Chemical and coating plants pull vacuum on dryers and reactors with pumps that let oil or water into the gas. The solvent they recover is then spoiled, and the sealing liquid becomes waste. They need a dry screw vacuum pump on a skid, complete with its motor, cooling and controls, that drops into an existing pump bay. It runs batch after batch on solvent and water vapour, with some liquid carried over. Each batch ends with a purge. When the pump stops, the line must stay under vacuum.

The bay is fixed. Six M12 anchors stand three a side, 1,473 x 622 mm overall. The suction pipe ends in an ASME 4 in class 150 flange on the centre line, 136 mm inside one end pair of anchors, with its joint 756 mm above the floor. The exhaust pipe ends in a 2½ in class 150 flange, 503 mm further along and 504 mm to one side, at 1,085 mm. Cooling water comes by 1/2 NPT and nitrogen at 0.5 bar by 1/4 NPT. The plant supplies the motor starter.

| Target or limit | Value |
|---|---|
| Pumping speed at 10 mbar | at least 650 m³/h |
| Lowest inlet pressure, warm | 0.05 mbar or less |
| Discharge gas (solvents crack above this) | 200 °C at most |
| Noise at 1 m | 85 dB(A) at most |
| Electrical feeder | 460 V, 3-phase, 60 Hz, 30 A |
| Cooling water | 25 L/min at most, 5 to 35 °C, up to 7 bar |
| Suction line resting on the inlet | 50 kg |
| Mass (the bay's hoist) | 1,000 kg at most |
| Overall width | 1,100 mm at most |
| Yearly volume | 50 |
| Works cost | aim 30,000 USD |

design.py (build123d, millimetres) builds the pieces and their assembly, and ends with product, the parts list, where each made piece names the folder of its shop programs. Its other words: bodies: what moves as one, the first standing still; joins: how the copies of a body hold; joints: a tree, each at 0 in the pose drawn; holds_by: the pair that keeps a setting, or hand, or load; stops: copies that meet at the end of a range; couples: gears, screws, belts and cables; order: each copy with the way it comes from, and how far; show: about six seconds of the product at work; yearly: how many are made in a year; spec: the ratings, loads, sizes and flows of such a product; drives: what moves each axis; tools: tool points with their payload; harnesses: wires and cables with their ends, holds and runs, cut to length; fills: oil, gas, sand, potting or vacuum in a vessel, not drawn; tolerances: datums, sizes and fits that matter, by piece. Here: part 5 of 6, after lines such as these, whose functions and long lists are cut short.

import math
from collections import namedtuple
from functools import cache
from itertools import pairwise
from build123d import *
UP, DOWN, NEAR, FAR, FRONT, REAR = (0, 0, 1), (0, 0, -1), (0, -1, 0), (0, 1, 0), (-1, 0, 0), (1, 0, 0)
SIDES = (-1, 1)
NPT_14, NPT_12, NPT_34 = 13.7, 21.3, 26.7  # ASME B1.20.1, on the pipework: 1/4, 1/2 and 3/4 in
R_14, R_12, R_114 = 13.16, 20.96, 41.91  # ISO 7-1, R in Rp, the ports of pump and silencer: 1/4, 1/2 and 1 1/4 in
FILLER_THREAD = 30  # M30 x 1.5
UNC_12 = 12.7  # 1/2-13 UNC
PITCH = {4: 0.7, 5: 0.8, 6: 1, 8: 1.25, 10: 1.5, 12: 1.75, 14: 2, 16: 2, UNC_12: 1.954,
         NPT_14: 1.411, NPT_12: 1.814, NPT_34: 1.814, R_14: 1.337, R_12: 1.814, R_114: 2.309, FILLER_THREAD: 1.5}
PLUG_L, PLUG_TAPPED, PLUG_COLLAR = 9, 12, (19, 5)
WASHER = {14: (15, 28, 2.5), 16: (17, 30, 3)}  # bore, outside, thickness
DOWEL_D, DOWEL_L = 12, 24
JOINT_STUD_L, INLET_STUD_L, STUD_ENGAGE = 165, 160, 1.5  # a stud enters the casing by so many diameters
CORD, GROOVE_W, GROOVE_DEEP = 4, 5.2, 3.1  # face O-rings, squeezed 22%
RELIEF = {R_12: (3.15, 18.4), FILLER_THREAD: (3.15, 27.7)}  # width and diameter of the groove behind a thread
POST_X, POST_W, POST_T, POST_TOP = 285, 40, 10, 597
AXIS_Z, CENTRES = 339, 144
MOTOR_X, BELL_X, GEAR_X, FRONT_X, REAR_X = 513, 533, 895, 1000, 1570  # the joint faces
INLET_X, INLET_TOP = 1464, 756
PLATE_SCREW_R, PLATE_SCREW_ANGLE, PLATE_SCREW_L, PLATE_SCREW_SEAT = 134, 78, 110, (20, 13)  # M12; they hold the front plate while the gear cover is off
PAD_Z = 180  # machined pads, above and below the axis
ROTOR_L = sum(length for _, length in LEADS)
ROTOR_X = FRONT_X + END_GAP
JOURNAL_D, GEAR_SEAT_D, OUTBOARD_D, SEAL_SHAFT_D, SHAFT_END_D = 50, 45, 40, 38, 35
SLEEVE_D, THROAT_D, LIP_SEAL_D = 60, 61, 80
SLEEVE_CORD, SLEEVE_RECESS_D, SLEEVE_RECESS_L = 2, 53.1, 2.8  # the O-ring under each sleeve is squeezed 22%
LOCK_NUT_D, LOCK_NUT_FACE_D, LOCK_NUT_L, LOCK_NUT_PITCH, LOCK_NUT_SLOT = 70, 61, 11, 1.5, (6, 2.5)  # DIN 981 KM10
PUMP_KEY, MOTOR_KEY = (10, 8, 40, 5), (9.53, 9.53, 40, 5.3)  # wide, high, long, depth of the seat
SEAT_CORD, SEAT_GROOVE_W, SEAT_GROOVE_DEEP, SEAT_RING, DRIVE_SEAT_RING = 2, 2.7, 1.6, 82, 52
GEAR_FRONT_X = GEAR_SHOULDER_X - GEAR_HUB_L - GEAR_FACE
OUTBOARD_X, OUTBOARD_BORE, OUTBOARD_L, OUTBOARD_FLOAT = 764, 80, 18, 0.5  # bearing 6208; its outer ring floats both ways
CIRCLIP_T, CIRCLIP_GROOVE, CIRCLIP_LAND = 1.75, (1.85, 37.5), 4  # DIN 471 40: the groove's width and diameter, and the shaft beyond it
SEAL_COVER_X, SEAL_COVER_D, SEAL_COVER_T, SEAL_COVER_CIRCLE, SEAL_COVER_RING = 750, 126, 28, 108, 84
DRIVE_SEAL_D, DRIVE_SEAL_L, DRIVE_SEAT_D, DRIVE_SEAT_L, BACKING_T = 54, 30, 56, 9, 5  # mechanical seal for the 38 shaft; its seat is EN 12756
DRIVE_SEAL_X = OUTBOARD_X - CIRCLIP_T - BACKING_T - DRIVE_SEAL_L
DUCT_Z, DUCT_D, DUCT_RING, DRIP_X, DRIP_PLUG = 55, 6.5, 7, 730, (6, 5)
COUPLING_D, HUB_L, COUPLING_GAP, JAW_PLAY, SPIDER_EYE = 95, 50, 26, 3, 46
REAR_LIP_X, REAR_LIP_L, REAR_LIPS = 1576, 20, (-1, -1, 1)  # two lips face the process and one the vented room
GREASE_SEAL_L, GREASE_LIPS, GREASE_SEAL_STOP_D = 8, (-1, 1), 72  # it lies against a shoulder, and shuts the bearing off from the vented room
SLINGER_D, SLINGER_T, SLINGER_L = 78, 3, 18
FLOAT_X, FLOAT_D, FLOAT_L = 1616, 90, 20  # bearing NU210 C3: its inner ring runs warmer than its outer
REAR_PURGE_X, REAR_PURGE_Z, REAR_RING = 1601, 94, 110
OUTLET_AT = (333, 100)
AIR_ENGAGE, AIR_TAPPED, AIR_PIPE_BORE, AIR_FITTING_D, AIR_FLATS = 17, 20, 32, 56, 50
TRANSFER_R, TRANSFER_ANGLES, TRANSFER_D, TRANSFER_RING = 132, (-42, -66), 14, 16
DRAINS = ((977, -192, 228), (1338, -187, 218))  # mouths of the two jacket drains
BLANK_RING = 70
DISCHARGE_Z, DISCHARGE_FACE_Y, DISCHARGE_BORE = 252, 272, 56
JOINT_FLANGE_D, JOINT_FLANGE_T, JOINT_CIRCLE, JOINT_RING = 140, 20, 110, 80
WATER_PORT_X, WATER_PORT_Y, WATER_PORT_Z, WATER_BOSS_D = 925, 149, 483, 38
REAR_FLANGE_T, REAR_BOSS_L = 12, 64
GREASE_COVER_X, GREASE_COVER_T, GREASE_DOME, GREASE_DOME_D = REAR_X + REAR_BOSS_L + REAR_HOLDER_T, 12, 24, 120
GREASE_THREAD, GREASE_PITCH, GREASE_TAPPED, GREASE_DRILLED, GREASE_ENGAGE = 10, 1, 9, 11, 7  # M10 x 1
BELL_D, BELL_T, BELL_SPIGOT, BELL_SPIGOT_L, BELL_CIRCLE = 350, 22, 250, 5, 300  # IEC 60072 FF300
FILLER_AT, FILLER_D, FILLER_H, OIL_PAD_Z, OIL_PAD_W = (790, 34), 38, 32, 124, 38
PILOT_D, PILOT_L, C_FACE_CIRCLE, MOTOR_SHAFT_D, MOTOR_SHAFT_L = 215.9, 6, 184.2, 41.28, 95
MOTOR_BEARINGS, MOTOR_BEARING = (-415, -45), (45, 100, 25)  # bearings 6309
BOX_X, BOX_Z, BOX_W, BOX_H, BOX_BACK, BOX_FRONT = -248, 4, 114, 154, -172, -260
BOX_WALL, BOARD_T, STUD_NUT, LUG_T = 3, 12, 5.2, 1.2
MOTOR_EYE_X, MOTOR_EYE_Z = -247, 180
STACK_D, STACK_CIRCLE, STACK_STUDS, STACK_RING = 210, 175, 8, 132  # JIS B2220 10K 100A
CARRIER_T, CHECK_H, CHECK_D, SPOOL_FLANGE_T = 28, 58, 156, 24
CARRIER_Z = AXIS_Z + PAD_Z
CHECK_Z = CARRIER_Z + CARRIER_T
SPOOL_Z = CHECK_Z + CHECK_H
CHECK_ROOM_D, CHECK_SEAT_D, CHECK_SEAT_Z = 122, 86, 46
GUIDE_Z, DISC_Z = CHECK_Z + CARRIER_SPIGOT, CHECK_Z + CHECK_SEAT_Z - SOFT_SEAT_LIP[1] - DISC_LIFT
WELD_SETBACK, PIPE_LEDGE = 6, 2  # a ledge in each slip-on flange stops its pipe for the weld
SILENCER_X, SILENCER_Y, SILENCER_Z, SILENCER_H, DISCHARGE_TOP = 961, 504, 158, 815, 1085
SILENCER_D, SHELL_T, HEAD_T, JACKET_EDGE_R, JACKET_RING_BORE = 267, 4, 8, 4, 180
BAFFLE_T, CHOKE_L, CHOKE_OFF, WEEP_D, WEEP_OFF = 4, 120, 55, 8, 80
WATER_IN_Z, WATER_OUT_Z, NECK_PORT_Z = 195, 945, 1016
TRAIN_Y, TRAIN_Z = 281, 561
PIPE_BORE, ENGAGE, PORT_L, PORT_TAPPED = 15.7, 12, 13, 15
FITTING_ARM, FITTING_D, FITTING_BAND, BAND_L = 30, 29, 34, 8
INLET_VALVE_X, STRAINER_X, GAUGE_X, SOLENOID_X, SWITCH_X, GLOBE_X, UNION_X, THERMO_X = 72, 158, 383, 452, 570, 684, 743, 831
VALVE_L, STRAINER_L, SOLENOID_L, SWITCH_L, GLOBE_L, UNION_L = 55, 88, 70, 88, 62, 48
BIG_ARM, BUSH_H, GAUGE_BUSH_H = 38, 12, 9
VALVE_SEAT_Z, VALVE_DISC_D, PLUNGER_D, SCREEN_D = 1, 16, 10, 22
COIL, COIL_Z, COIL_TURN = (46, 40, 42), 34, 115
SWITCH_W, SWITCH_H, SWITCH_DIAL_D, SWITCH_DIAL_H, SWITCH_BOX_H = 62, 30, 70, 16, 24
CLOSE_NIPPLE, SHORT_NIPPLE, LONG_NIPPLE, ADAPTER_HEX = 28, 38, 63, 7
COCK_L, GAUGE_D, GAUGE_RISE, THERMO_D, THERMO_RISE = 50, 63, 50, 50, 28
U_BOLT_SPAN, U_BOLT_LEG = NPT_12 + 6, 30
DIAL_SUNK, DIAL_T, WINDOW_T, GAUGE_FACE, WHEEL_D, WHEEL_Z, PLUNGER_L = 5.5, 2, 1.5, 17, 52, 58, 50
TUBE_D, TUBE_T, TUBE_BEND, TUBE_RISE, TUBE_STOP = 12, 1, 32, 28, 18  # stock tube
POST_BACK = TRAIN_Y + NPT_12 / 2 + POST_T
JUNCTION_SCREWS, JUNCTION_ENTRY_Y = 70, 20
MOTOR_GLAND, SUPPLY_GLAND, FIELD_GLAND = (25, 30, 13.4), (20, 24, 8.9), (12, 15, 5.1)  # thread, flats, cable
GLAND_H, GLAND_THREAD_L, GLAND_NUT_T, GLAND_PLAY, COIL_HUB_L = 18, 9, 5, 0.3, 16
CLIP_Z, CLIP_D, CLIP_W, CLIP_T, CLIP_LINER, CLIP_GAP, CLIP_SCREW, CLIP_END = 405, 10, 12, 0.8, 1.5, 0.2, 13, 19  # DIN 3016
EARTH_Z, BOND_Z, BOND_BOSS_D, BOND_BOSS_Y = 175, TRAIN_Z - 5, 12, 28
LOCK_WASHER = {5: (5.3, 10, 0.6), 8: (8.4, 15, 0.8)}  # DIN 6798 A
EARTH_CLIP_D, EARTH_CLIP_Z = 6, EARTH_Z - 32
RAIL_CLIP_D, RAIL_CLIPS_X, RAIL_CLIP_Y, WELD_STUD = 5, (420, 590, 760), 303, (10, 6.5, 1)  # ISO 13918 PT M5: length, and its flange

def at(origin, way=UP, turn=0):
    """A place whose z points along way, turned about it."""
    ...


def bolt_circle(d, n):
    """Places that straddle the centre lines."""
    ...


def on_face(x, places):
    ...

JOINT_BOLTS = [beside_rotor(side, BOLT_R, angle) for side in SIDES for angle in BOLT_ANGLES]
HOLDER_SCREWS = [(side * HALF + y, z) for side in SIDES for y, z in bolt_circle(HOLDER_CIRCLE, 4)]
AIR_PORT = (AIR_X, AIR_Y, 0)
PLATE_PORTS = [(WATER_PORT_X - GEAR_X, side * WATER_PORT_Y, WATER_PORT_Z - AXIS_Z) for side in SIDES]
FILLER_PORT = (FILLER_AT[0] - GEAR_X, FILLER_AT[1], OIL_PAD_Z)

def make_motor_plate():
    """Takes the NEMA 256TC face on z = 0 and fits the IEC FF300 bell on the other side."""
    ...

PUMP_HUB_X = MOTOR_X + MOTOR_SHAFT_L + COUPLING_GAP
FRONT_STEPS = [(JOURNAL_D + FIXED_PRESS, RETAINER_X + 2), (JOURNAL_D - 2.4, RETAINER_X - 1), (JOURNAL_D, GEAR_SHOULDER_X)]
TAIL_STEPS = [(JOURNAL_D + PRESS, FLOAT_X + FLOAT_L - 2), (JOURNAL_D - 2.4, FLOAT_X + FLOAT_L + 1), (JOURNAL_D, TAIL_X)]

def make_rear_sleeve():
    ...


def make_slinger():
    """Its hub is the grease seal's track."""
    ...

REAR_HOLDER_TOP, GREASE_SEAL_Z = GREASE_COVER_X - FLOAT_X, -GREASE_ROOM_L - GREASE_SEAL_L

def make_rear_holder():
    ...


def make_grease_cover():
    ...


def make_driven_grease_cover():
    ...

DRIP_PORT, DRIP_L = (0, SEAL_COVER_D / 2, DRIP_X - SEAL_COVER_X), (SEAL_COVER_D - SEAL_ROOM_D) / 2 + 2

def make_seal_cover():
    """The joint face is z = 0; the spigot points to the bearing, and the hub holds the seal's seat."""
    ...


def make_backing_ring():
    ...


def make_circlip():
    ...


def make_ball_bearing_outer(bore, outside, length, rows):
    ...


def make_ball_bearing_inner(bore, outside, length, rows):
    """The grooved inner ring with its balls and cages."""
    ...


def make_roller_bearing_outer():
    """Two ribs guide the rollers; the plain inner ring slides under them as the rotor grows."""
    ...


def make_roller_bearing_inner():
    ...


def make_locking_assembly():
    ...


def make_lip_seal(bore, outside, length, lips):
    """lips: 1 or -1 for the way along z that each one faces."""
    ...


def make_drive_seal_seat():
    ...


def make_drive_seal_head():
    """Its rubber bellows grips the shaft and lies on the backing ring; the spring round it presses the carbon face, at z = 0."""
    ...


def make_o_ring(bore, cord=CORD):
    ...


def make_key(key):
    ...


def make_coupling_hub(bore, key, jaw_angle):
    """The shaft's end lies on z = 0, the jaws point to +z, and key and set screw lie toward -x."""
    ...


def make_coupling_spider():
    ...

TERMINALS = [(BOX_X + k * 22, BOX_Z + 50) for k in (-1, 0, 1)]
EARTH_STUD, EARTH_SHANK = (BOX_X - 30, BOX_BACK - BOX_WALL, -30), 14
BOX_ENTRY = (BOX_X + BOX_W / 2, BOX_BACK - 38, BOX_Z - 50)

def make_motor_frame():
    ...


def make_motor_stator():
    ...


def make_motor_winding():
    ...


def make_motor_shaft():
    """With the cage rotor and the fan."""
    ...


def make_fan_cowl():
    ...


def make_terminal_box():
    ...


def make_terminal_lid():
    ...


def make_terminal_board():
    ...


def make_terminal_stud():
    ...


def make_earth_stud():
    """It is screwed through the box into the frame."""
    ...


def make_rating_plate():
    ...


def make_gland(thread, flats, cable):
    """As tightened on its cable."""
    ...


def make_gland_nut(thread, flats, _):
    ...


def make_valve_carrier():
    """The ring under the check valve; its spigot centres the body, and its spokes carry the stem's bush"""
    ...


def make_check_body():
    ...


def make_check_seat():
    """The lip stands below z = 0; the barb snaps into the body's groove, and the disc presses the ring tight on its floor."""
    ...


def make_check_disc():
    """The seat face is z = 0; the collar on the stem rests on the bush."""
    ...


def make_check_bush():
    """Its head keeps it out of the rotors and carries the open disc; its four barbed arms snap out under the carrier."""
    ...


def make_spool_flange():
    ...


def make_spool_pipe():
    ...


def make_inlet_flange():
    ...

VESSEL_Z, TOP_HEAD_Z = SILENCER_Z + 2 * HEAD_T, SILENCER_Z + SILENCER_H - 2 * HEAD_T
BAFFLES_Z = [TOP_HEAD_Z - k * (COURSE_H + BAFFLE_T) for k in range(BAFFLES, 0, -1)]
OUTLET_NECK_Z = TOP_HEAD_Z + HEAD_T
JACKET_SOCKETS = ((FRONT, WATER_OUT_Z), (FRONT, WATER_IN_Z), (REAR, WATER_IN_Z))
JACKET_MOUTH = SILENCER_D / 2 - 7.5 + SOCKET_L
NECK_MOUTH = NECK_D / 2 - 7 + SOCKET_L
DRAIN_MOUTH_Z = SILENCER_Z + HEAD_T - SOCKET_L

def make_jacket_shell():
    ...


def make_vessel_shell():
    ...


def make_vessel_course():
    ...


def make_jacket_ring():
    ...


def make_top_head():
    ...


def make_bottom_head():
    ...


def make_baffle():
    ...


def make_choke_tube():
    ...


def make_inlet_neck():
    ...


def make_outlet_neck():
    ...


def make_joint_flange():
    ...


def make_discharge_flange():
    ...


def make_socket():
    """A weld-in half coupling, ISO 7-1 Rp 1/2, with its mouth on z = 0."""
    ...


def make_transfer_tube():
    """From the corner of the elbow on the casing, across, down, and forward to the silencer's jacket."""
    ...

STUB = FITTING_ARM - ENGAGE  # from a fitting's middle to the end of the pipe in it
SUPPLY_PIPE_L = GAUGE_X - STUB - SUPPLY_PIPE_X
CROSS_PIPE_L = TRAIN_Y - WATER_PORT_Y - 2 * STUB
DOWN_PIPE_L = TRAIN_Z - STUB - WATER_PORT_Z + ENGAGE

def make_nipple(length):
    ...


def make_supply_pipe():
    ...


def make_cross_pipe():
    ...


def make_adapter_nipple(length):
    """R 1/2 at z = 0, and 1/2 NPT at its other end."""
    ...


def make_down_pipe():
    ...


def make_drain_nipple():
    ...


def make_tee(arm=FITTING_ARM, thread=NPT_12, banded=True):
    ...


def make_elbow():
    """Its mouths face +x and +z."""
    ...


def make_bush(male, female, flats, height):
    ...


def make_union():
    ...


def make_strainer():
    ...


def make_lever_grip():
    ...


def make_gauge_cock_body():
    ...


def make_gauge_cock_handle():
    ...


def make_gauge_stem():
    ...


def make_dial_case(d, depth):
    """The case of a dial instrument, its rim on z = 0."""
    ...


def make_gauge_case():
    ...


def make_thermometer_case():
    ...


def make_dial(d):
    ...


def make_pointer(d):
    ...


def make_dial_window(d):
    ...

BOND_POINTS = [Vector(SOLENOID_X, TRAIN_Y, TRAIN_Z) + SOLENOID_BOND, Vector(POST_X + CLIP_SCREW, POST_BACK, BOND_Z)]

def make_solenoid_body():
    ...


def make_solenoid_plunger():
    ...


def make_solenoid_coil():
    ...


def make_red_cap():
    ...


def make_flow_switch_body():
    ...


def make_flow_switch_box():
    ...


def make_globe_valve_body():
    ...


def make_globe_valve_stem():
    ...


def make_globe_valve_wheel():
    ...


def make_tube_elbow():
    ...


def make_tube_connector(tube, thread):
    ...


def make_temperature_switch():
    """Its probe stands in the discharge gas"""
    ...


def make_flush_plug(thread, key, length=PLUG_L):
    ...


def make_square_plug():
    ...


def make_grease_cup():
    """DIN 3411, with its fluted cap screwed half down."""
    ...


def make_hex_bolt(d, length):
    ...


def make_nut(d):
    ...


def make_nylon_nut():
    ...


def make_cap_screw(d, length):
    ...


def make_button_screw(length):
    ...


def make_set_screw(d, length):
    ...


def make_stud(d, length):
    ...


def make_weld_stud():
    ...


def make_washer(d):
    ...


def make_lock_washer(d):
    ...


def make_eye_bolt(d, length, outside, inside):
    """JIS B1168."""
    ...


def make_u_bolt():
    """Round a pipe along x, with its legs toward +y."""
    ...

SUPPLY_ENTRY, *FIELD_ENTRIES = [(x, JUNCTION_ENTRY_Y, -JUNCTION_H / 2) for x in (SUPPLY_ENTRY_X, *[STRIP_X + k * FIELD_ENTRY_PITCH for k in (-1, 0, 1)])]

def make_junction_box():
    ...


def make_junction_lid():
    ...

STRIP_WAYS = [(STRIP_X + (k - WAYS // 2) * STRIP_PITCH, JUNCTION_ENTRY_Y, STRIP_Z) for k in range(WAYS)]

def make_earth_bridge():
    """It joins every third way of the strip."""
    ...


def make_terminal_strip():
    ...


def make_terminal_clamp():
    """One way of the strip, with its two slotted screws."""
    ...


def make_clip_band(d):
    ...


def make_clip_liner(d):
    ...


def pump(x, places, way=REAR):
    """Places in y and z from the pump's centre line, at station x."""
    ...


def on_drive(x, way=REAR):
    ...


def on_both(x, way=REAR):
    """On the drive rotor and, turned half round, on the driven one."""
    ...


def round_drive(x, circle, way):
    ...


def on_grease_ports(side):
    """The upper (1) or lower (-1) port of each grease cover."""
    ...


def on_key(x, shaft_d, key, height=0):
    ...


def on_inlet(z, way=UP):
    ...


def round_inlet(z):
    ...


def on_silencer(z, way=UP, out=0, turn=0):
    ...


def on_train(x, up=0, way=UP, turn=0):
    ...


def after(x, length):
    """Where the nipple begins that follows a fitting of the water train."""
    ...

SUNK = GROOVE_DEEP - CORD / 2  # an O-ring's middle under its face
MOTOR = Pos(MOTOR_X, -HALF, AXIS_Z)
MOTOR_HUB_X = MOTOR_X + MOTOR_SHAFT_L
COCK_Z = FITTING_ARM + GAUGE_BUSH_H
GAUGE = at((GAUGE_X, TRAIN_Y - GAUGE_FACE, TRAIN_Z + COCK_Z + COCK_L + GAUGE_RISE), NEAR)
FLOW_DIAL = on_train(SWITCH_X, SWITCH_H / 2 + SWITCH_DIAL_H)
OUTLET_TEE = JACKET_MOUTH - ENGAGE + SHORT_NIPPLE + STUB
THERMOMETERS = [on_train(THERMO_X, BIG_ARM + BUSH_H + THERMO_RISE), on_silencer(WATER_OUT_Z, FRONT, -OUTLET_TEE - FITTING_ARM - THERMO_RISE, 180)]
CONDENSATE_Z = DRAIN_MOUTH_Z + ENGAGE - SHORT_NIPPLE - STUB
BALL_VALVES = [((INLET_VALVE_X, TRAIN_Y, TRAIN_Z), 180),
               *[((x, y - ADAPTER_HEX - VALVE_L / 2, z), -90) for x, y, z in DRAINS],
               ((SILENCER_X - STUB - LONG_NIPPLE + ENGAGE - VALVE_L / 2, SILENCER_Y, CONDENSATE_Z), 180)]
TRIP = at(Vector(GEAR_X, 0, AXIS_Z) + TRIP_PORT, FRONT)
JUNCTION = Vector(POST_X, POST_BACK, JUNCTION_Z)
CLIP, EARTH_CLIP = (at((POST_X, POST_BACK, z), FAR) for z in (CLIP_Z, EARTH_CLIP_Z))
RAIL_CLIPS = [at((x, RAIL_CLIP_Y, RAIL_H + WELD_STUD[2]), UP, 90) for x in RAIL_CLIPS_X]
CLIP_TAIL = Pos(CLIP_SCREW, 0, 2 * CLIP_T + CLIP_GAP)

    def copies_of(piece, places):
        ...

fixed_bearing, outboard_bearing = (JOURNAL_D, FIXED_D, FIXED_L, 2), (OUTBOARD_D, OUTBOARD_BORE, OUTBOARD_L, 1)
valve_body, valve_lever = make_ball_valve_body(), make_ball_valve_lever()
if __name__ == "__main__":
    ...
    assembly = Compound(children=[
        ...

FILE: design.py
        *copies_of(make_locking_assembly(), on_both(GEAR_FRONT_X)),  # Locking assembly
        *copies_of(make_rear_sleeve(), on_both(ROTOR_X + ROTOR_L)),  # Rear sleeve
        *copies_of(make_lip_seal(SLEEVE_D, LIP_SEAL_D, REAR_LIP_L, REAR_LIPS), on_both(REAR_LIP_X)),  # Rear lip seal
        *copies_of(make_slinger(), on_both(FLOAT_X - SLINGER_L)),  # Slinger
        *copies_of(make_rear_holder(), on_both(FLOAT_X)),  # Rear holder
        *copies_of(make_lip_seal(SLEEVE_D, LIP_SEAL_D, GREASE_SEAL_L, GREASE_LIPS), on_both(FLOAT_X + GREASE_SEAL_Z)),  # Grease seal
        *copies_of(make_roller_bearing_outer(), on_both(FLOAT_X)),  # Roller bearing outer
        *copies_of(make_roller_bearing_inner(), on_both(FLOAT_X)),  # Roller bearing inner
        on_both(GREASE_COVER_X)[0] * make_grease_cover(),  # Grease cover-1
        on_both(GREASE_COVER_X)[1] * make_driven_grease_cover(),  # Driven grease cover-1
        *copies_of(make_o_ring(REAR_RING), on_both(REAR_X + REAR_BOSS_L - SUNK) + on_both(GREASE_COVER_X - SUNK)),  # Rear O-ring
        *copies_of(make_cap_screw(10, 40), pump(GREASE_COVER_X + GREASE_COVER_T, HOLDER_SCREWS)),  # Grease cover screw
        *copies_of(make_grease_cup(), on_grease_ports(1)),  # Grease cup
        *copies_of(make_flush_plug(GREASE_THREAD, 5, GREASE_ENGAGE), on_grease_ports(-1)),  # Relief plug
        on_drive(OUTBOARD_X) * make_ball_bearing_outer(*outboard_bearing),  # Outboard bearing outer-1
        on_drive(OUTBOARD_X) * make_ball_bearing_inner(*outboard_bearing),  # Outboard bearing inner-1
        on_drive(OUTBOARD_X - CIRCLIP_T) * make_circlip(),  # Circlip-1
        on_drive(DRIVE_SEAL_X + DRIVE_SEAL_L) * make_backing_ring(),  # Backing ring-1
        on_drive(SEAL_COVER_X) * make_seal_cover(),  # Seal cover-1
        on_drive(SEAL_COVER_X - SUNK) * make_o_ring(SEAL_COVER_RING),  # Seal cover O-ring-1
        on_drive(SEAL_COVER_X - SEAT_GROOVE_DEEP + SEAT_CORD / 2) * Pos(0, DUCT_Z) * make_o_ring(DUCT_RING, SEAT_CORD),  # Duct O-ring-1
        on_drive(SEAL_COVER_X) * at(DRIP_PORT, FAR) * make_set_screw(*DRIP_PLUG),  # Duct plug-1
        on_drive(DRIVE_SEAL_X, FRONT) * make_drive_seal_seat(),  # Drive seal seat-1
        on_drive(DRIVE_SEAL_X - DRIVE_SEAT_L / 2) * make_o_ring(DRIVE_SEAT_RING, SEAT_CORD),  # Drive seat O-ring-1
        on_drive(DRIVE_SEAL_X) * make_drive_seal_head(),  # Drive seal head-1
        *copies_of(make_cap_screw(8, 40), round_drive(SEAL_COVER_X - SEAL_COVER_T, SEAL_COVER_CIRCLE, FRONT)),  # Seal cover screw

        on_key(PUMP_HUB_X + HUB_L / 2, SHAFT_END_D, PUMP_KEY) * make_key(PUMP_KEY),  # Pump key-1
        on_key(MOTOR_HUB_X - HUB_L / 2, MOTOR_SHAFT_D, MOTOR_KEY) * make_key(MOTOR_KEY),  # Motor key-1
        on_drive(PUMP_HUB_X, FRONT) * make_coupling_hub(SHAFT_END_D, PUMP_KEY, 45),  # Pump hub-1
        on_drive(MOTOR_HUB_X) * make_coupling_hub(MOTOR_SHAFT_D, MOTOR_KEY, 0),  # Motor hub-1
        on_drive(MOTOR_HUB_X + JAW_PLAY) * make_coupling_spider(),  # Coupling spider-1
        *copies_of(make_set_screw(8, 12), [on_key(PUMP_HUB_X + HUB_L / 2, SHAFT_END_D, PUMP_KEY, PUMP_KEY[1] + 12),
                                           on_key(MOTOR_HUB_X - HUB_L / 2, MOTOR_SHAFT_D, MOTOR_KEY, MOTOR_KEY[1] + 12)]),  # Set screw
        on_drive(MOTOR_X) * make_motor_plate(),  # Motor plate-1
        *copies_of(make_hex_bolt(16, 65), round_drive(MOTOR_X, BELL_CIRCLE, FRONT)),  # Bell bolt
        *copies_of(make_washer(16), round_drive(BELL_X + BELL_T, BELL_CIRCLE, REAR)),  # Bell washer
        *copies_of(make_nut(16), round_drive(BELL_X + BELL_T + WASHER[16][2], BELL_CIRCLE, REAR)),  # Bell nut
        *copies_of(make_hex_bolt(UNC_12, 38), round_drive(BELL_X + BELL_SPIGOT_L, C_FACE_CIRCLE, REAR)),  # Motor screw
        MOTOR * make_motor_frame(),  # Motor frame-1
        MOTOR * make_motor_stator(),  # Motor stator-1
        MOTOR * make_motor_winding(),  # Motor winding-1
        MOTOR * make_motor_shaft(),  # Motor shaft-1
        *copies_of(make_ball_bearing_outer(*MOTOR_BEARING, 1), [on_drive(MOTOR_X + x) for x in MOTOR_BEARINGS]),  # Motor bearing outer
        *copies_of(make_ball_bearing_inner(*MOTOR_BEARING, 1), [on_drive(MOTOR_X + x) for x in MOTOR_BEARINGS]),  # Motor bearing inner
        MOTOR * make_fan_cowl(),  # Fan cowl-1
        MOTOR * make_terminal_box(),  # Terminal box-1
        MOTOR * make_terminal_lid(),  # Terminal lid-1
        MOTOR * make_terminal_board(),  # Terminal board-1
        *copies_of(make_terminal_stud(), [MOTOR * at((x, BOX_BACK - BOX_WALL - BOARD_T, z), NEAR) for x, z in TERMINALS]),  # Terminal stud
        MOTOR * at(EARTH_STUD, NEAR) * make_earth_stud(),  # Earth stud-1
        MOTOR * at(BOX_ENTRY, REAR) * make_gland(*MOTOR_GLAND),  # Motor gland-1
        MOTOR * at(BOX_ENTRY, FRONT) * Pos(0, 0, BOX_WALL) * make_gland_nut(*MOTOR_GLAND),  # Motor gland nut-1
        MOTOR * make_rating_plate(),  # Rating plate-1
        MOTOR * at((MOTOR_EYE_X, 0, MOTOR_EYE_Z), UP, 10) * make_eye_bolt(12, 22, 50, 30),  # Motor eye bolt-1

        *copies_of(make_o_ring(STACK_RING), map(on_inlet, (CARRIER_Z - SUNK, CHECK_Z - SUNK, SPOOL_Z + SUNK))),  # Inlet O-ring
        on_inlet(CARRIER_Z) * make_valve_carrier(),  # Valve carrier-1
        on_inlet(GUIDE_Z) * make_check_bush(),  # Check bush-1
        on_inlet(DISC_Z) * make_check_disc(),  # Check disc-1
        on_inlet(CHECK_Z) * make_check_body(),  # Check body-1
        on_inlet(CHECK_Z + CHECK_SEAT_Z) * make_check_seat(),  # Check seat-1
        on_inlet(SPOOL_Z) * make_spool_flange(),  # Spool flange-1
        on_inlet(SPOOL_Z + WELD_SETBACK) * make_spool_pipe(),  # Spool pipe-1
        on_inlet(INLET_TOP, DOWN) * make_inlet_flange(),  # Inlet flange-1
        *copies_of(make_stud(16, INLET_STUD_L), round_inlet(CARRIER_Z - STUD_ENGAGE * 16 + INLET_STUD_L)),  # Inlet stud
        *copies_of(make_washer(16), round_inlet(SPOOL_Z + SPOOL_FLANGE_T)),  # Inlet washer
        *copies_of(make_nut(16), round_inlet(SPOOL_Z + SPOOL_FLANGE_T + WASHER[16][2])),  # Inlet nut

        on_silencer(VESSEL_Z) * make_vessel_shell(),  # Vessel shell-1

        *copies_of(make_vessel_course(), [on_silencer(z + BAFFLE_T, turn=90 * k) for k, z in enumerate(BAFFLES_Z, 1)]),  # Vessel course
        on_silencer(SILENCER_Z + HEAD_T) * make_jacket_shell(),  # Jacket shell-1
        *copies_of(make_jacket_ring(), [on_silencer(SILENCER_Z + HEAD_T, DOWN), on_silencer(SILENCER_Z + SILENCER_H - HEAD_T)]),  # Jacket ring
        on_silencer(SILENCER_Z + HEAD_T) * make_bottom_head(),  # Bottom head-1
        on_silencer(TOP_HEAD_Z) * make_top_head(),  # Top head-1
        *copies_of(make_baffle(), [on_silencer(z, turn=180 * k) for k, z in enumerate(BAFFLES_Z)]),  # Baffle
        *copies_of(make_choke_tube(), [on_silencer(z - CHOKE_L, out=(-1) ** k * CHOKE_OFF) for k, z in enumerate(BAFFLES_Z)]),  # Choke tube
        on_silencer(OUTLET_NECK_Z) * make_outlet_neck(),  # Outlet neck-1
        on_silencer(DISCHARGE_TOP, DOWN) * make_discharge_flange(),  # Discharge flange-1
        at((SILENCER_X, DISCHARGE_FACE_Y + WELD_SETBACK, DISCHARGE_Z), FAR) * make_inlet_neck(),  # Inlet neck-1
        at((SILENCER_X, DISCHARGE_FACE_Y, DISCHARGE_Z), FAR) * make_joint_flange(),  # Joint flange-1
        at((SILENCER_X, DISCHARGE_FACE_Y - SUNK, DISCHARGE_Z), FAR) * make_o_ring(JOINT_RING),  # Silencer O-ring-1
        *copies_of(make_hex_bolt(12, 40), [at((SILENCER_X + x, DISCHARGE_FACE_Y + JOINT_FLANGE_T, DISCHARGE_Z + z), FAR) for x, z in bolt_circle(JOINT_CIRCLE, 4)]),  # Silencer bolt
        *copies_of(make_socket(), [*[on_silencer(z, (-way[0], 0, 0), way[0] * JACKET_MOUTH) for way, z in JACKET_SOCKETS],
                                   on_silencer(NECK_PORT_Z, FRONT, NECK_MOUTH), on_silencer(DRAIN_MOUTH_Z)]),  # Socket
        *copies_of(make_square_plug(), [on_silencer(WATER_IN_Z, FRONT, -JACKET_MOUTH), on_silencer(NECK_PORT_Z, REAR, NECK_MOUTH)]),  # Square plug
        *copies_of(make_adapter_nipple(SHORT_NIPPLE), [on_silencer(WATER_OUT_Z, FRONT, ENGAGE - JACKET_MOUTH), on_silencer(DRAIN_MOUTH_Z + ENGAGE, DOWN)]),  # Stainless nipple
        on_silencer(WATER_OUT_Z, DOWN, -OUTLET_TEE) * make_tee(banded=False),  # Outlet tee-1
        on_silencer(CONDENSATE_Z, turn=180) * make_elbow(),  # Condensate elbow-1
        on_silencer(CONDENSATE_Z, FRONT, -STUB) * make_nipple(LONG_NIPPLE),  # Condensate nipple-1
        on_silencer(WATER_IN_Z, REAR, JACKET_MOUTH) * make_tube_connector(TUBE_D, R_12),  # Tube connector-1
        Pos(FRONT_X + OUTLET_AT[0], OUTLET_AT[1], AXIS_Z + PAD_Z + TUBE_RISE) * make_transfer_tube(),  # Transfer tube-1
        Pos(FRONT_X + OUTLET_AT[0], OUTLET_AT[1], AXIS_Z + PAD_Z) * make_tube_elbow(),  # Tube elbow-1
        *copies_of(make_drain_nipple(), [at(mouth, NEAR) for mouth in DRAINS]),  # Drain nipple
        *copies_of(valve_body, [at(middle, UP, heading) for middle, heading in BALL_VALVES[1:]]),  # Drain valve
        *copies_of(valve_lever, [at(middle, UP, heading - 90) for middle, heading in BALL_VALVES[1:]]),  # Drain lever
        *copies_of(make_lever_grip(), [at(middle, UP, heading - 90) for middle, heading in BALL_VALVES[1:]]),  # Drain grip

        on_train(INLET_VALVE_X, turn=180) * valve_body,  # Water valve-1
        on_train(INLET_VALVE_X, turn=90) * valve_lever,  # Water lever-1
        on_train(INLET_VALVE_X, turn=90) * make_lever_grip(),  # Water grip-1
        after(INLET_VALVE_X, VALVE_L) * make_nipple(SHORT_NIPPLE),  # Short brass nipple-1
        on_train(STRAINER_X) * make_strainer(),  # Strainer-1
        after(STRAINER_X, STRAINER_L) * make_supply_pipe(),  # Supply pipe-1
        on_train(POST_X) * make_u_bolt(),  # U-bolt-1
        *copies_of(make_nylon_nut(), [at((POST_X, POST_BACK, TRAIN_Z + side * U_BOLT_SPAN / 2), FAR) for side in SIDES]),  # U-bolt nut
        on_train(GAUGE_X) * make_tee(),  # Gauge tee-1
        on_train(GAUGE_X, FITTING_ARM) * make_bush(NPT_12, NPT_14, 22, GAUGE_BUSH_H),  # Gauge bush-1
        on_train(GAUGE_X, COCK_Z) * make_gauge_cock_body(),  # Gauge cock-1
        on_train(GAUGE_X, COCK_Z + COCK_L / 2) * make_gauge_cock_handle(),  # Cock handle-1
        on_train(GAUGE_X, COCK_Z + COCK_L) * make_gauge_stem(),  # Gauge stem-1
        GAUGE * make_gauge_case(),  # Gauge case-1
        GAUGE * make_dial(GAUGE_D),  # Gauge dial-1
        GAUGE * make_pointer(GAUGE_D),  # Gauge pointer-1
        GAUGE * make_dial_window(GAUGE_D),  # Gauge window-1
        *copies_of(make_nipple(CLOSE_NIPPLE), [after(GAUGE_X, 2 * FITTING_ARM), after(GLOBE_X, GLOBE_L)]),  # Close nipple
        on_train(SOLENOID_X) * make_solenoid_body(),  # Solenoid valve-1
        on_train(SOLENOID_X, VALVE_SEAT_Z) * make_solenoid_plunger(),  # Solenoid plunger-1
        on_train(SOLENOID_X, COIL_Z, turn=COIL_TURN) * make_solenoid_coil(),  # Solenoid coil-1
        on_train(SOLENOID_X, COIL_Z + COIL[2]) * make_red_cap(),  # Solenoid cap-1
        *copies_of(make_nipple(LONG_NIPPLE), [after(SOLENOID_X, SOLENOID_L), after(SWITCH_X, SWITCH_L)]),  # Long brass nipple
        on_train(SWITCH_X) * make_flow_switch_body(),  # Flow switch-1
        on_train(SWITCH_X, -SWITCH_H / 2 - SWITCH_BOX_H) * make_flow_switch_box(),  # Flow switch box-1
        at((SWITCH_X + 29, TRAIN_Y - SWITCH_W / 2, TRAIN_Z), NEAR) * make_red_cap(),  # Flow switch cap-1
        FLOW_DIAL * make_dial_case(SWITCH_DIAL_D, SWITCH_DIAL_H),  # Flow dial case-1
        FLOW_DIAL * make_dial(SWITCH_DIAL_D),  # Flow dial-1
        FLOW_DIAL * make_pointer(SWITCH_DIAL_D),  # Flow pointer-1
        FLOW_DIAL * make_dial_window(SWITCH_DIAL_D),  # Flow window-1
        on_train(GLOBE_X) * make_globe_valve_body(),  # Globe valve-1
        on_train(GLOBE_X) * make_globe_valve_stem(),  # Globe stem-1
        on_train(GLOBE_X, WHEEL_Z) * make_globe_valve_wheel(),  # Globe wheel-1
        on_train(UNION_X) * make_union(),  # Union-1
        *copies_of(make_nipple(SHORT_NIPPLE), [after(UNION_X, UNION_L), after(THERMO_X, 2 * (BIG_ARM + BUSH_H))]),  # Short nipple
        on_train(THERMO_X) * make_tee(BIG_ARM, NPT_34),  # Thermometer tee-1
        *copies_of(make_bush(NPT_34, NPT_12, 29, BUSH_H), [on_train(THERMO_X, way=way) * Pos(0, 0, BIG_ARM) for way in (REAR, FRONT, UP)]),  # Reducing bush
        *copies_of(make_thermometer_case(), THERMOMETERS),  # Thermometer
        *copies_of(make_dial(THERMO_D), THERMOMETERS),  # Thermometer dial
        *copies_of(make_pointer(THERMO_D), THERMOMETERS),  # Thermometer pointer
        *copies_of(make_dial_window(THERMO_D), THERMOMETERS),  # Thermometer window
        *copies_of(make_elbow(), [at((WATER_PORT_X, WATER_PORT_Y, TRAIN_Z), DOWN, -90), on_train(WATER_PORT_X, way=NEAR, turn=180)]),  # Elbow
        at((WATER_PORT_X, WATER_PORT_Y + STUB, TRAIN_Z), FAR) * make_cross_pipe(),  # Cross pipe-1
        Pos(WATER_PORT_X, WATER_PORT_Y, WATER_PORT_Z - ENGAGE) * make_down_pipe(),  # Down pipe-1

        Pos(JUNCTION) * make_junction_box(),  # Junction box-1
        Pos(JUNCTION) * make_junction_lid(),  # Junction lid-1
        Pos(JUNCTION) * make_terminal_strip(),  # Terminal strip-1
        *copies_of(make_terminal_clamp(), [Pos(JUNCTION + way) for way in STRIP_WAYS]),  # Terminal clamp
        Pos(JUNCTION) * make_earth_bridge(),  # Earth bridge-1
        at(JUNCTION + SUPPLY_ENTRY, DOWN) * make_gland(*SUPPLY_GLAND),  # Control gland-1
        Pos(JUNCTION + SUPPLY_ENTRY + (0, 0, BOX_WALL)) * make_gland_nut(*SUPPLY_GLAND),  # Control gland nut-1
        *copies_of(make_gland(*FIELD_GLAND), [at(JUNCTION + entry, DOWN) for entry in FIELD_ENTRIES]),  # Field gland
        *copies_of(make_gland_nut(*FIELD_GLAND), [Pos(JUNCTION + entry + (0, 0, BOX_WALL)) for entry in FIELD_ENTRIES]),  # Field gland nut
        *copies_of(make_button_screw(10), [*[at(JUNCTION + (0, BOX_WALL, side * JUNCTION_SCREWS / 2), FAR) for side in SIDES],
                                         CLIP * CLIP_TAIL, EARTH_CLIP * CLIP_TAIL]),  # Post screw
        at((POST_X, POST_BACK, EARTH_Z), FAR) * make_lock_washer(8),  # Earth washer-1
        at((POST_X, POST_BACK + LOCK_WASHER[8][2] + LUG_T, EARTH_Z), FAR) * make_cap_screw(8, 12),  # Earth screw-1
        *copies_of(make_lock_washer(5), [at(point, FAR) for point in BOND_POINTS]),  # Bond washer
        *copies_of(make_button_screw(8), [at(point + (0, LOCK_WASHER[5][2] + LUG_T, 0), FAR) for point in BOND_POINTS]),  # Bond screw
        CLIP * make_clip_band(CLIP_D),  # Clip band-1
        CLIP * make_clip_liner(CLIP_D),  # Clip liner-1
        EARTH_CLIP * make_clip_band(EARTH_CLIP_D),  # Earth cable clamp-1
        EARTH_CLIP * make_clip_liner(EARTH_CLIP_D),  # Earth cable clamp liner-1
        TRIP * make_temperature_switch(),  # Temperature switch-1
        *copies_of(make_weld_stud(), [clip * Pos(CLIP_SCREW, 0, -WELD_STUD[2]) for clip in RAIL_CLIPS]),  # Weld stud
        *copies_of(make_clip_band(RAIL_CLIP_D), RAIL_CLIPS),  # Rail clip
        *copies_of(make_clip_liner(RAIL_CLIP_D), RAIL_CLIPS),  # Rail clip liner
        *copies_of(make_nut(5), [clip * CLIP_TAIL for clip in RAIL_CLIPS]),  # Rail clip nut
    ])


# ---------------------------------------------------------------- product

BLUE, STAINLESS, COATED = "#0690cc paint", "stainless steel", "#4b4338 plastic"
IRON, STEEL, GEAR_STEEL, SS316 = "ductile iron", "mild steel S235", "nitriding steel 31CrMoV9", "stainless steel 316"


def each(name, first, last=None):
    """The first so many copies of a piece, or those from one number to another."""
    return [f"{name}-{k}" for k in (range(first, last + 1) if last else range(1, first + 1))]


def nth(k, *names):
    return [f"{name}-{k}" for name in names]


def put(copies, way=None, travel=0):
    step = {"put": [copies] if isinstance(copies, str) else copies}
    return {**step, "from": list(way), "travel": travel} if way else step


def put_by(copies, *moves):
    """Several straight moves (way, travel), from its place outward."""
    return {**put(copies), "path": [list(Vector(way) * travel) for way, travel in moves]}


def thread(male, d, start, end, pitch=None):
    ends = [[0, 0, v] if isinstance(v, (int, float)) else list(v) for v in (start, end)]
    return {"male": male, "d": d, "pitch": pitch or PITCH[d], "from": ends[0], "to": ends[1]}


def port(mouth, way, d=NPT_12, depth=PORT_L):
    return thread(False, d, mouth, Vector(mouth) + Vector(way) * depth)


def run_ports(length, d=NPT_12):
    return [port((side * length / 2, 0, 0), (-side, 0, 0), d) for side in SIDES]


def pipe_ends(length, first=NPT_12):
    return [thread(True, first, 0, PORT_L), thread(True, NPT_12, length, length - PORT_L)]


def made(material, finish, *names, **more):
    return {name: {"folder": name.lower().replace(" ", "_"), "material": material, "finish": finish, **more} for name in names}


def bought(name, material, finish, grams, threads=None):
    return {"bought": name, "material": material, "finish": finish, "grams": grams, **({"threads": threads} if threads else {})}


def nipple(material, finish, length):
    return bought(f"pipe nipple 1/2 NPT x {length}, {material}", material, finish, round(1.2 * length), pipe_ends(length))


def gland_and_nut(name, sizes, material, finish, grams, nut_grams):
    d = sizes[0]
    return {name: bought(f"cable gland M{d} x 1.5, {material}, IP68", material, finish, grams, [thread(True, d, 0, -GLAND_THREAD_L, 1.5)]),
            f"{name} nut": bought(f"gland lock nut M{d} x 1.5, {material}", material, finish, nut_grams, [thread(False, d, 0, GLAND_NUT_T, 1.5)])}


def o_ring(compound, bore, cord=CORD):
    return bought(f"O-ring {bore} x {cord}, {compound}", f"rubber {compound}", "black rubber", round(0.0047 * cord ** 2 * (bore + cord), 1))


MOTOR_UNIT = "induction motor NEMA 256TC, TEFC, 15 kW, 460 V 3-phase 60 Hz, 23 A, 3500 rpm"
COUPLING = "jaw coupling 42, 95 x 126, bores 35 and 41.3, 450 N m"
FIXED_BEARING = "double-row angular contact bearing 3310 C4, 50 x 110 x 44.4, 82 kN"
ROLLER_BEARING = "cylindrical roller bearing NU210 C3, 50 x 90 x 20, 73.5 kN"
OUTBOARD_BEARING = "deep groove ball bearing 6208 C3, open, 40 x 80 x 18"
FACE_SEAL = "metal bellows mechanical seal for a 60 shaft, carbon on tungsten carbide"
DRIVE_SEAL = "rubber bellows mechanical seal for a 38 shaft, 54 x 30, carbon on silicon carbide, FKM"
WATER_VALVE = "ball valve 1/2 NPT, brass, lever, 30 bar"
DRAIN_VALVE = "ball valve 1/2 NPT, stainless, lever, 60 bar"
AIR_CHECK = "disc check valve R 1 1/4 x Rp 1 1/4, stainless, PTFE seat, shut by spring, opens at 20 mbar, Kv 18"
COCK = "gauge cock 1/4 NPT, brass, wing handle"
PRESSURE_GAUGE = "pressure gauge 63, 0 to 10 bar, 1/4 NPT below"
SOLENOID = "water solenoid valve 2/2, 1/2 NPT, shut by spring, 120 V 10 W"
FLOW_SWITCH = "flow switch with dial, 1/2 NPT, 4 to 30 L/min, contact 120 V 1 A"
GLOBE = "globe valve 1/2 NPT, bronze, hand wheel"
THERMOMETER = "bimetal thermometer 50, 0 to 100 C, 1/2 NPT behind"
JUNCTION_UNIT = "terminal enclosure 160 x 120 x 55, polyester, IP66, with nine 2.5 mm2 terminals, three bridged for earth"
P_CLIP, EARTH_P_CLIP, RAIL_P_CLIP = (f"rubber-lined P-clip DIN 3016, {d} x {CLIP_W}, M5" for d in (CLIP_D, EARTH_CLIP_D, RAIL_CLIP_D))
AIR_SPIGOT = thread(True, R_114, 0, -AIR_ENGAGE)
TEE_PORTS = [*run_ports(2 * FITTING_ARM), port((0, 0, FITTING_ARM), DOWN)]

pieces = {
    **made(STEEL, BLUE, "Side rail", "End rail", "Cross plate", "Post", "Top cover", "Bottom cover", "Plate cover", "Motor plate", "Seal cover",
           "Grease cover", "Driven grease cover"),
    **made(IRON, BLUE, "Rear plate"),
    **made(IRON, BLUE, "Casing", threads=[*[port(place, REAR, 14, 25) for place in on_face(0, JOINT_BOLTS)], port(AIR_PORT, NEAR, R_114, AIR_TAPPED),
                                          *[port((INLET_X - FRONT_X + x, y, PAD_Z), DOWN, 16, 27) for x, y in bolt_circle(STACK_CIRCLE, STACK_STUDS)]]),
    **made(IRON, BLUE, "Front plate", threads=[port(PLATE_PORTS[1], DOWN, R_12)]),
    **made(IRON, BLUE, "Gear cover", threads=[port(FILLER_PORT, DOWN, R_12)]),
    **made(STEEL, BLUE, "Filler neck", threads=[thread(True, R_12, 0, -ENGAGE), port((0, 0, FILLER_H), DOWN, FILLER_THREAD)]),
    **made(STEEL, BLUE, "Filler cap", threads=[thread(True, FILLER_THREAD, -RELIEF[FILLER_THREAD][0], -ENGAGE)]),
    **made(STEEL, BLUE, "Supply pipe", threads=pipe_ends(SUPPLY_PIPE_L)),
    **made(STEEL, BLUE, "Cross pipe", threads=pipe_ends(CROSS_PIPE_L)),
    **made(STEEL, BLUE, "Down pipe", threads=pipe_ends(DOWN_PIPE_L, R_12)),
    **made("steel DC01", BLUE, "Coupling guard"),
    **made(SS316, BLUE, "Discharge blank"),
    **made("aluminium 6061-T6", BLUE, "Level frame"),
    **made("aluminium 5052-H32", "white paint", "Level scale"),
    **made("borosilicate glass 3.3", "clear", "Level glass"),
    **made("rubber EPDM", "black rubber", "Top gasket", "Bottom gasket", "Plate gasket"),
    **made("rubber FKM", "black rubber", "Level gasket", "Glass cushion"),
    **made("ductile iron GJS-600", COATED, "Drive rotor", "Driven rotor",
           threads=[thread(True, JOURNAL_D, steps[2][1] - ROTOR_X, steps[1][1] - ROTOR_X, LOCK_NUT_PITCH) for steps in (FRONT_STEPS, TAIL_STEPS)]),
    **made(GEAR_STEEL, "steel", "Drive gear", "Driven gear"),
    **made("stainless steel 420", "ground steel", "Front sleeve", "Rear sleeve", "Slinger"),
    **made("stainless steel 304", STAINLESS, "Shim"),
    **made("steel C45", "blackened steel", "Front holder", "Bearing retainer", "Backing ring"),
    **made("steel C45", BLUE, "Rear holder"),
    **made("PTFE", "white plastic", "Check bush", "Check seat"),
    **made("PEEK", "#b8a888 plastic", "Check disc"),
    **made(SS316, STAINLESS, "Valve carrier", "Check body", "Spool flange", "Spool pipe", "Inlet flange", "Vessel shell", "Vessel course", "Jacket shell",
           "Jacket ring", "Bottom head", "Top head", "Baffle", "Choke tube", "Outlet neck", "Discharge flange", "Inlet neck", "Joint flange",
           "Socket", "Transfer tube"),

    "Foot bolt": {"bought": "ISO4017 M16x50", "finish": BLUE},
    "Foot washer": {"bought": "ISO7089 M16", "finish": BLUE},
    "Bell bolt": {"bought": "ISO4017 M16x65", "finish": BLUE},
    "Bell washer": {"bought": "ISO7089 M16", "finish": BLUE},
    "Bell nut": {"bought": "ISO4032 M16", "finish": BLUE},
    "Silencer bolt": {"bought": "ISO4017 M12x40", "finish": STAINLESS},
    "Joint stud": {"bought": f"ROD M14x{JOINT_STUD_L}", "finish": BLUE},
    "Joint washer": {"bought": "ISO7089 M14", "finish": BLUE},
    "Joint nut": {"bought": "ISO4032 M14", "finish": BLUE},
    "Inlet stud": {"bought": f"ROD M16x{INLET_STUD_L}", "finish": STAINLESS},
    "Inlet washer": {"bought": "ISO7089 M16", "finish": STAINLESS},
    "Inlet nut": {"bought": "ISO4032 M16", "finish": STAINLESS},
    "Front plate screw": {"bought": f"ISO4762 M12x{PLATE_SCREW_L}"},
    "Rear plate screw": {"bought": "ISO4762 M12x30", "finish": BLUE},
    "Retainer screw": {"bought": "ISO4762 M10x35"},
    "Retainer washer": bought("spring lock washer M10, DIN 127 B, 10.2 x 18.1 x 2.2", "spring steel", "blackened steel", 2.9),
    "Grease cover screw": {"bought": "ISO4762 M10x40", "finish": BLUE},
    "Seal cover screw": {"bought": "ISO4762 M8x40"},
    "Duct plug": {"bought": "ISO4026 M6x5"},
    "Level screw": {"bought": "ISO4762 M5x16", "finish": BLUE},
    "Cover screw": {"bought": "ISO10642 M8x25", "finish": BLUE},
    "Blank screw": {"bought": "ISO10642 M8x35", "finish": BLUE},
    "Guard screw": {"bought": "ISO7380 M5x10", "finish": BLUE},
    "Post screw": {"bought": "ISO7380 M5x10"},
    "Weld stud": bought("weld stud M5 x 10, ISO 13918 PT, steel 4.8", "steel", BLUE, 1.6, [thread(True, 5, WELD_STUD[0], WELD_STUD[2])]),
    "Rail clip nut": {"bought": "ISO4032 M5"},
    "Earth screw": {"bought": "ISO4762 M8x12", "finish": STAINLESS},
    "Earth washer": bought("serrated lock washer DIN 6798 A 8.4", "stainless steel 304", STAINLESS, 0.7),
    "Bond screw": {"bought": "ISO7380 M5x8", "finish": STAINLESS},
    "Bond washer": bought("serrated lock washer DIN 6798 A 5.3", "stainless steel 304", STAINLESS, 0.3),
    "Set screw": {"bought": "ISO4026 M8x12"},
    "U-bolt nut": {"bought": "ISO7040 M6", "finish": BLUE},
    "Circlip": bought("external circlip DIN 471 40 x 1.75", "spring steel", "blackened steel", 6),
    "Dowel": {"bought": f"ISO2338 {DOWEL_D}x{DOWEL_L}"},
    "Motor screw": bought("hex cap screw 1/2-13 UNC x 1 1/2, ASME B18.2.1, grade 5", "steel", "zinc steel", 52, [thread(True, UNC_12, -7, -38)]),
    "Eye bolt": bought("eye bolt JIS B1168 M16, 450 kg", "forged steel", BLUE, 230, [thread(True, 16, 0, -27)]),
    "U-bolt": bought("U-bolt M6 for 1/2 in pipe", "steel", BLUE, 22,
                     [thread(True, 6, (0, U_BOLT_LEG, side * U_BOLT_SPAN / 2), (0, 8, side * U_BOLT_SPAN / 2)) for side in SIDES]),
    "Pump key": bought("parallel key DIN6885 A 10 x 8 x 40", "steel C45", "steel", 24),
    "Motor key": bought("parallel key 3/8 in square x 40", "steel C45", "steel", 27),
    "Lock nut": bought("bearing lock nut DIN 981 KM10, M50 x 1.5", "steel", "steel", 140, [thread(False, JOURNAL_D, 0, LOCK_NUT_L, LOCK_NUT_PITCH)]),
    "Tab washer": bought("tab washer DIN 5406 MB10", "steel", "steel", 16),
    "Locking assembly": bought("locking assembly 45 x 75, 1600 N m", "steel", "steel", 540),

    "Fixed bearing outer": bought(FIXED_BEARING, "bearing steel 100Cr6", "ground steel", 900),
    "Fixed bearing inner": bought(FIXED_BEARING, "bearing steel 100Cr6", "ground steel", 900),
    "Roller bearing outer": bought(ROLLER_BEARING, "bearing steel 100Cr6", "ground steel", 202),
    "Roller bearing inner": bought(ROLLER_BEARING, "bearing steel 100Cr6", "ground steel", 278),
    "Outboard bearing outer": bought(OUTBOARD_BEARING, "bearing steel 100Cr6", "ground steel", 190),
    "Outboard bearing inner": bought(OUTBOARD_BEARING, "bearing steel 100Cr6", "ground steel", 180),
    "Seal seat": bought(FACE_SEAL, SS316, "ground steel", 170),
    "Seat O-ring": bought(FACE_SEAL, "rubber FFKM", "black rubber", 1.6),
    "Seal bellows": bought(FACE_SEAL, SS316, STAINLESS, 220),
    "Front lip seal": bought("rotary shaft seal 60 x 80 x 10, PTFE lip, stainless case", "PTFE", "dark grey plastic", 65),
    "Rear lip seal": bought("rotary shaft seal 60 x 80 x 20, three PTFE lips, one opposed, stainless case", "PTFE", "dark grey plastic", 130),
    "Grease seal": bought("rotary shaft seal DIN 3760 AS 60 x 80 x 8, FKM", "rubber FKM", "black rubber", 30),
    "Drive seal seat": bought(DRIVE_SEAL, "silicon carbide", "blackened steel", 35),
    "Drive seat O-ring": bought(DRIVE_SEAL, "rubber FKM", "black rubber", 1),
    "Drive seal head": bought(DRIVE_SEAL, "rubber FKM", "black rubber", 90),
    "Casing O-ring": o_ring("FFKM", 312),
    "Gear cover O-ring": o_ring("FKM", 324),
    "Sleeve O-ring": o_ring("FFKM", JOURNAL_D, SLEEVE_CORD),
    "Water O-ring": o_ring("EPDM", TRANSFER_RING),
    "Rear O-ring": o_ring("FKM", REAR_RING),
    "Seal cover O-ring": o_ring("FKM", SEAL_COVER_RING),
    "Inlet O-ring": o_ring("FFKM", STACK_RING),
    "Duct O-ring": o_ring("FKM", DUCT_RING, SEAT_CORD),
    "Silencer O-ring": o_ring("FFKM", JOINT_RING),
    "Blank O-ring": o_ring("FFKM", BLANK_RING),

    "Pump hub": bought(COUPLING, "steel", "steel", 2020, [port((7.5 - COUPLING_D / 2, 0, -HUB_L / 2), REAR, 8, 19)]),
    "Motor hub": bought(COUPLING, "steel", "steel", 1870, [port((7.5 - COUPLING_D / 2, 0, -HUB_L / 2), REAR, 8, 14)]),
    "Coupling spider": bought(COUPLING, "polyurethane rubber", "red", 75),
    "Motor frame": bought(MOTOR_UNIT, "cast iron", BLUE, 56000, [port((MOTOR_EYE_X, 0, MOTOR_EYE_Z), DOWN, 12, 24),
                          *[port(place, FRONT, UNC_12, 24) for place in on_face(PILOT_L, bolt_circle(C_FACE_CIRCLE, 4))]]),
    "Motor stator": bought(MOTOR_UNIT, "electrical steel", "steel", 35000),
    "Motor winding": bought(MOTOR_UNIT, "copper", "copper", 11000),
    "Motor shaft": bought(MOTOR_UNIT, "steel", "blackened steel", 25000),
    "Motor bearing outer": bought(MOTOR_UNIT, "bearing steel 100Cr6", "ground steel", 430),
    "Motor bearing inner": bought(MOTOR_UNIT, "bearing steel 100Cr6", "ground steel", 400),
    "Fan cowl": bought(MOTOR_UNIT, "steel", BLUE, 2600),
    "Terminal box": bought(MOTOR_UNIT, "steel", BLUE, 900),
    "Terminal lid": bought(MOTOR_UNIT, "steel", BLUE, 900),
    "Terminal board": bought(MOTOR_UNIT, "bakelite", "black plastic", 35),
    "Terminal stud": bought(MOTOR_UNIT, "brass", "brass", 6),
    "Earth stud": bought(MOTOR_UNIT, "brass", "brass", 6),
    "Motor eye bolt": bought(MOTOR_UNIT, "forged steel", BLUE, 120, [thread(True, 12, 0, -22)]),
    "Rating plate": bought(MOTOR_UNIT, "aluminium", "black paint", 17),
    **gland_and_nut("Motor gland", MOTOR_GLAND, "brass", BLUE, 60, 15),
    "Junction box": bought(JUNCTION_UNIT, "polyester", "grey plastic", 240),
    "Junction lid": bought(JUNCTION_UNIT, "polyester", "grey plastic", 150),
    "Terminal strip": bought(JUNCTION_UNIT, "PA66", "grey plastic", 40),
    "Terminal clamp": bought(JUNCTION_UNIT, "brass", "brass", 3),
    "Earth bridge": bought(JUNCTION_UNIT, "brass", "brass", 12),
    **gland_and_nut("Control gland", SUPPLY_GLAND, "PA6", "black plastic", 9, 1.5),
    **gland_and_nut("Field gland", FIELD_GLAND, "PA6", "black plastic", 3.5, 0.8),
    "Temperature switch": bought("bimetal temperature switch R 1/4, opens at 180 C, contact 120 V 2 A, with silicone cable", SS316, STAINLESS, 70,
                                 [thread(True, R_14, 0, -PLUG_L)]),
    "Clip band": bought(P_CLIP, "steel", "zinc steel", 5),
    "Clip liner": bought(P_CLIP, "rubber EPDM", "black rubber", 1),
    "Earth cable clamp": bought(EARTH_P_CLIP, "steel", "zinc steel", 4),
    "Earth cable clamp liner": bought(EARTH_P_CLIP, "rubber EPDM", "black rubber", 0.7),
    "Rail clip": bought(RAIL_P_CLIP, "steel", "zinc steel", 4),
    "Rail clip liner": bought(RAIL_P_CLIP, "rubber EPDM", "black rubber", 0.6),

    "Water valve": bought(WATER_VALVE, "brass", "brass", 170, run_ports(VALVE_L)),
    "Water lever": bought(WATER_VALVE, "steel", "zinc steel", 60),
    "Water grip": bought(WATER_VALVE, "PVC", "white plastic", 6),
    "Drain valve": bought(DRAIN_VALVE, SS316, STAINLESS, 160, run_ports(VALVE_L)),
    "Drain lever": bought(DRAIN_VALVE, SS316, STAINLESS, 60),
    "Drain grip": bought(DRAIN_VALVE, "PVC", "#e0306a plastic", 6),

    "Gauge cock": bought(COCK, "brass", "brass", 130, [thread(True, NPT_14, 0, -ENGAGE), port((0, 0, COCK_L), DOWN, NPT_14)]),
    "Cock handle": bought(COCK, "brass", "#12301c paint", 25),
    "Gauge stem": bought(PRESSURE_GAUGE, "brass", "brass", 38, [thread(True, NPT_14, 0, -ENGAGE)]),
    "Gauge case": bought(PRESSURE_GAUGE, "stainless steel 304", STAINLESS, 90),
    "Gauge dial": bought(PRESSURE_GAUGE, "aluminium", "white paint", 4),
    "Gauge pointer": bought(PRESSURE_GAUGE, "aluminium", "black paint", 0.3),
    "Gauge window": bought(PRESSURE_GAUGE, "PC", "clear", 4.5),
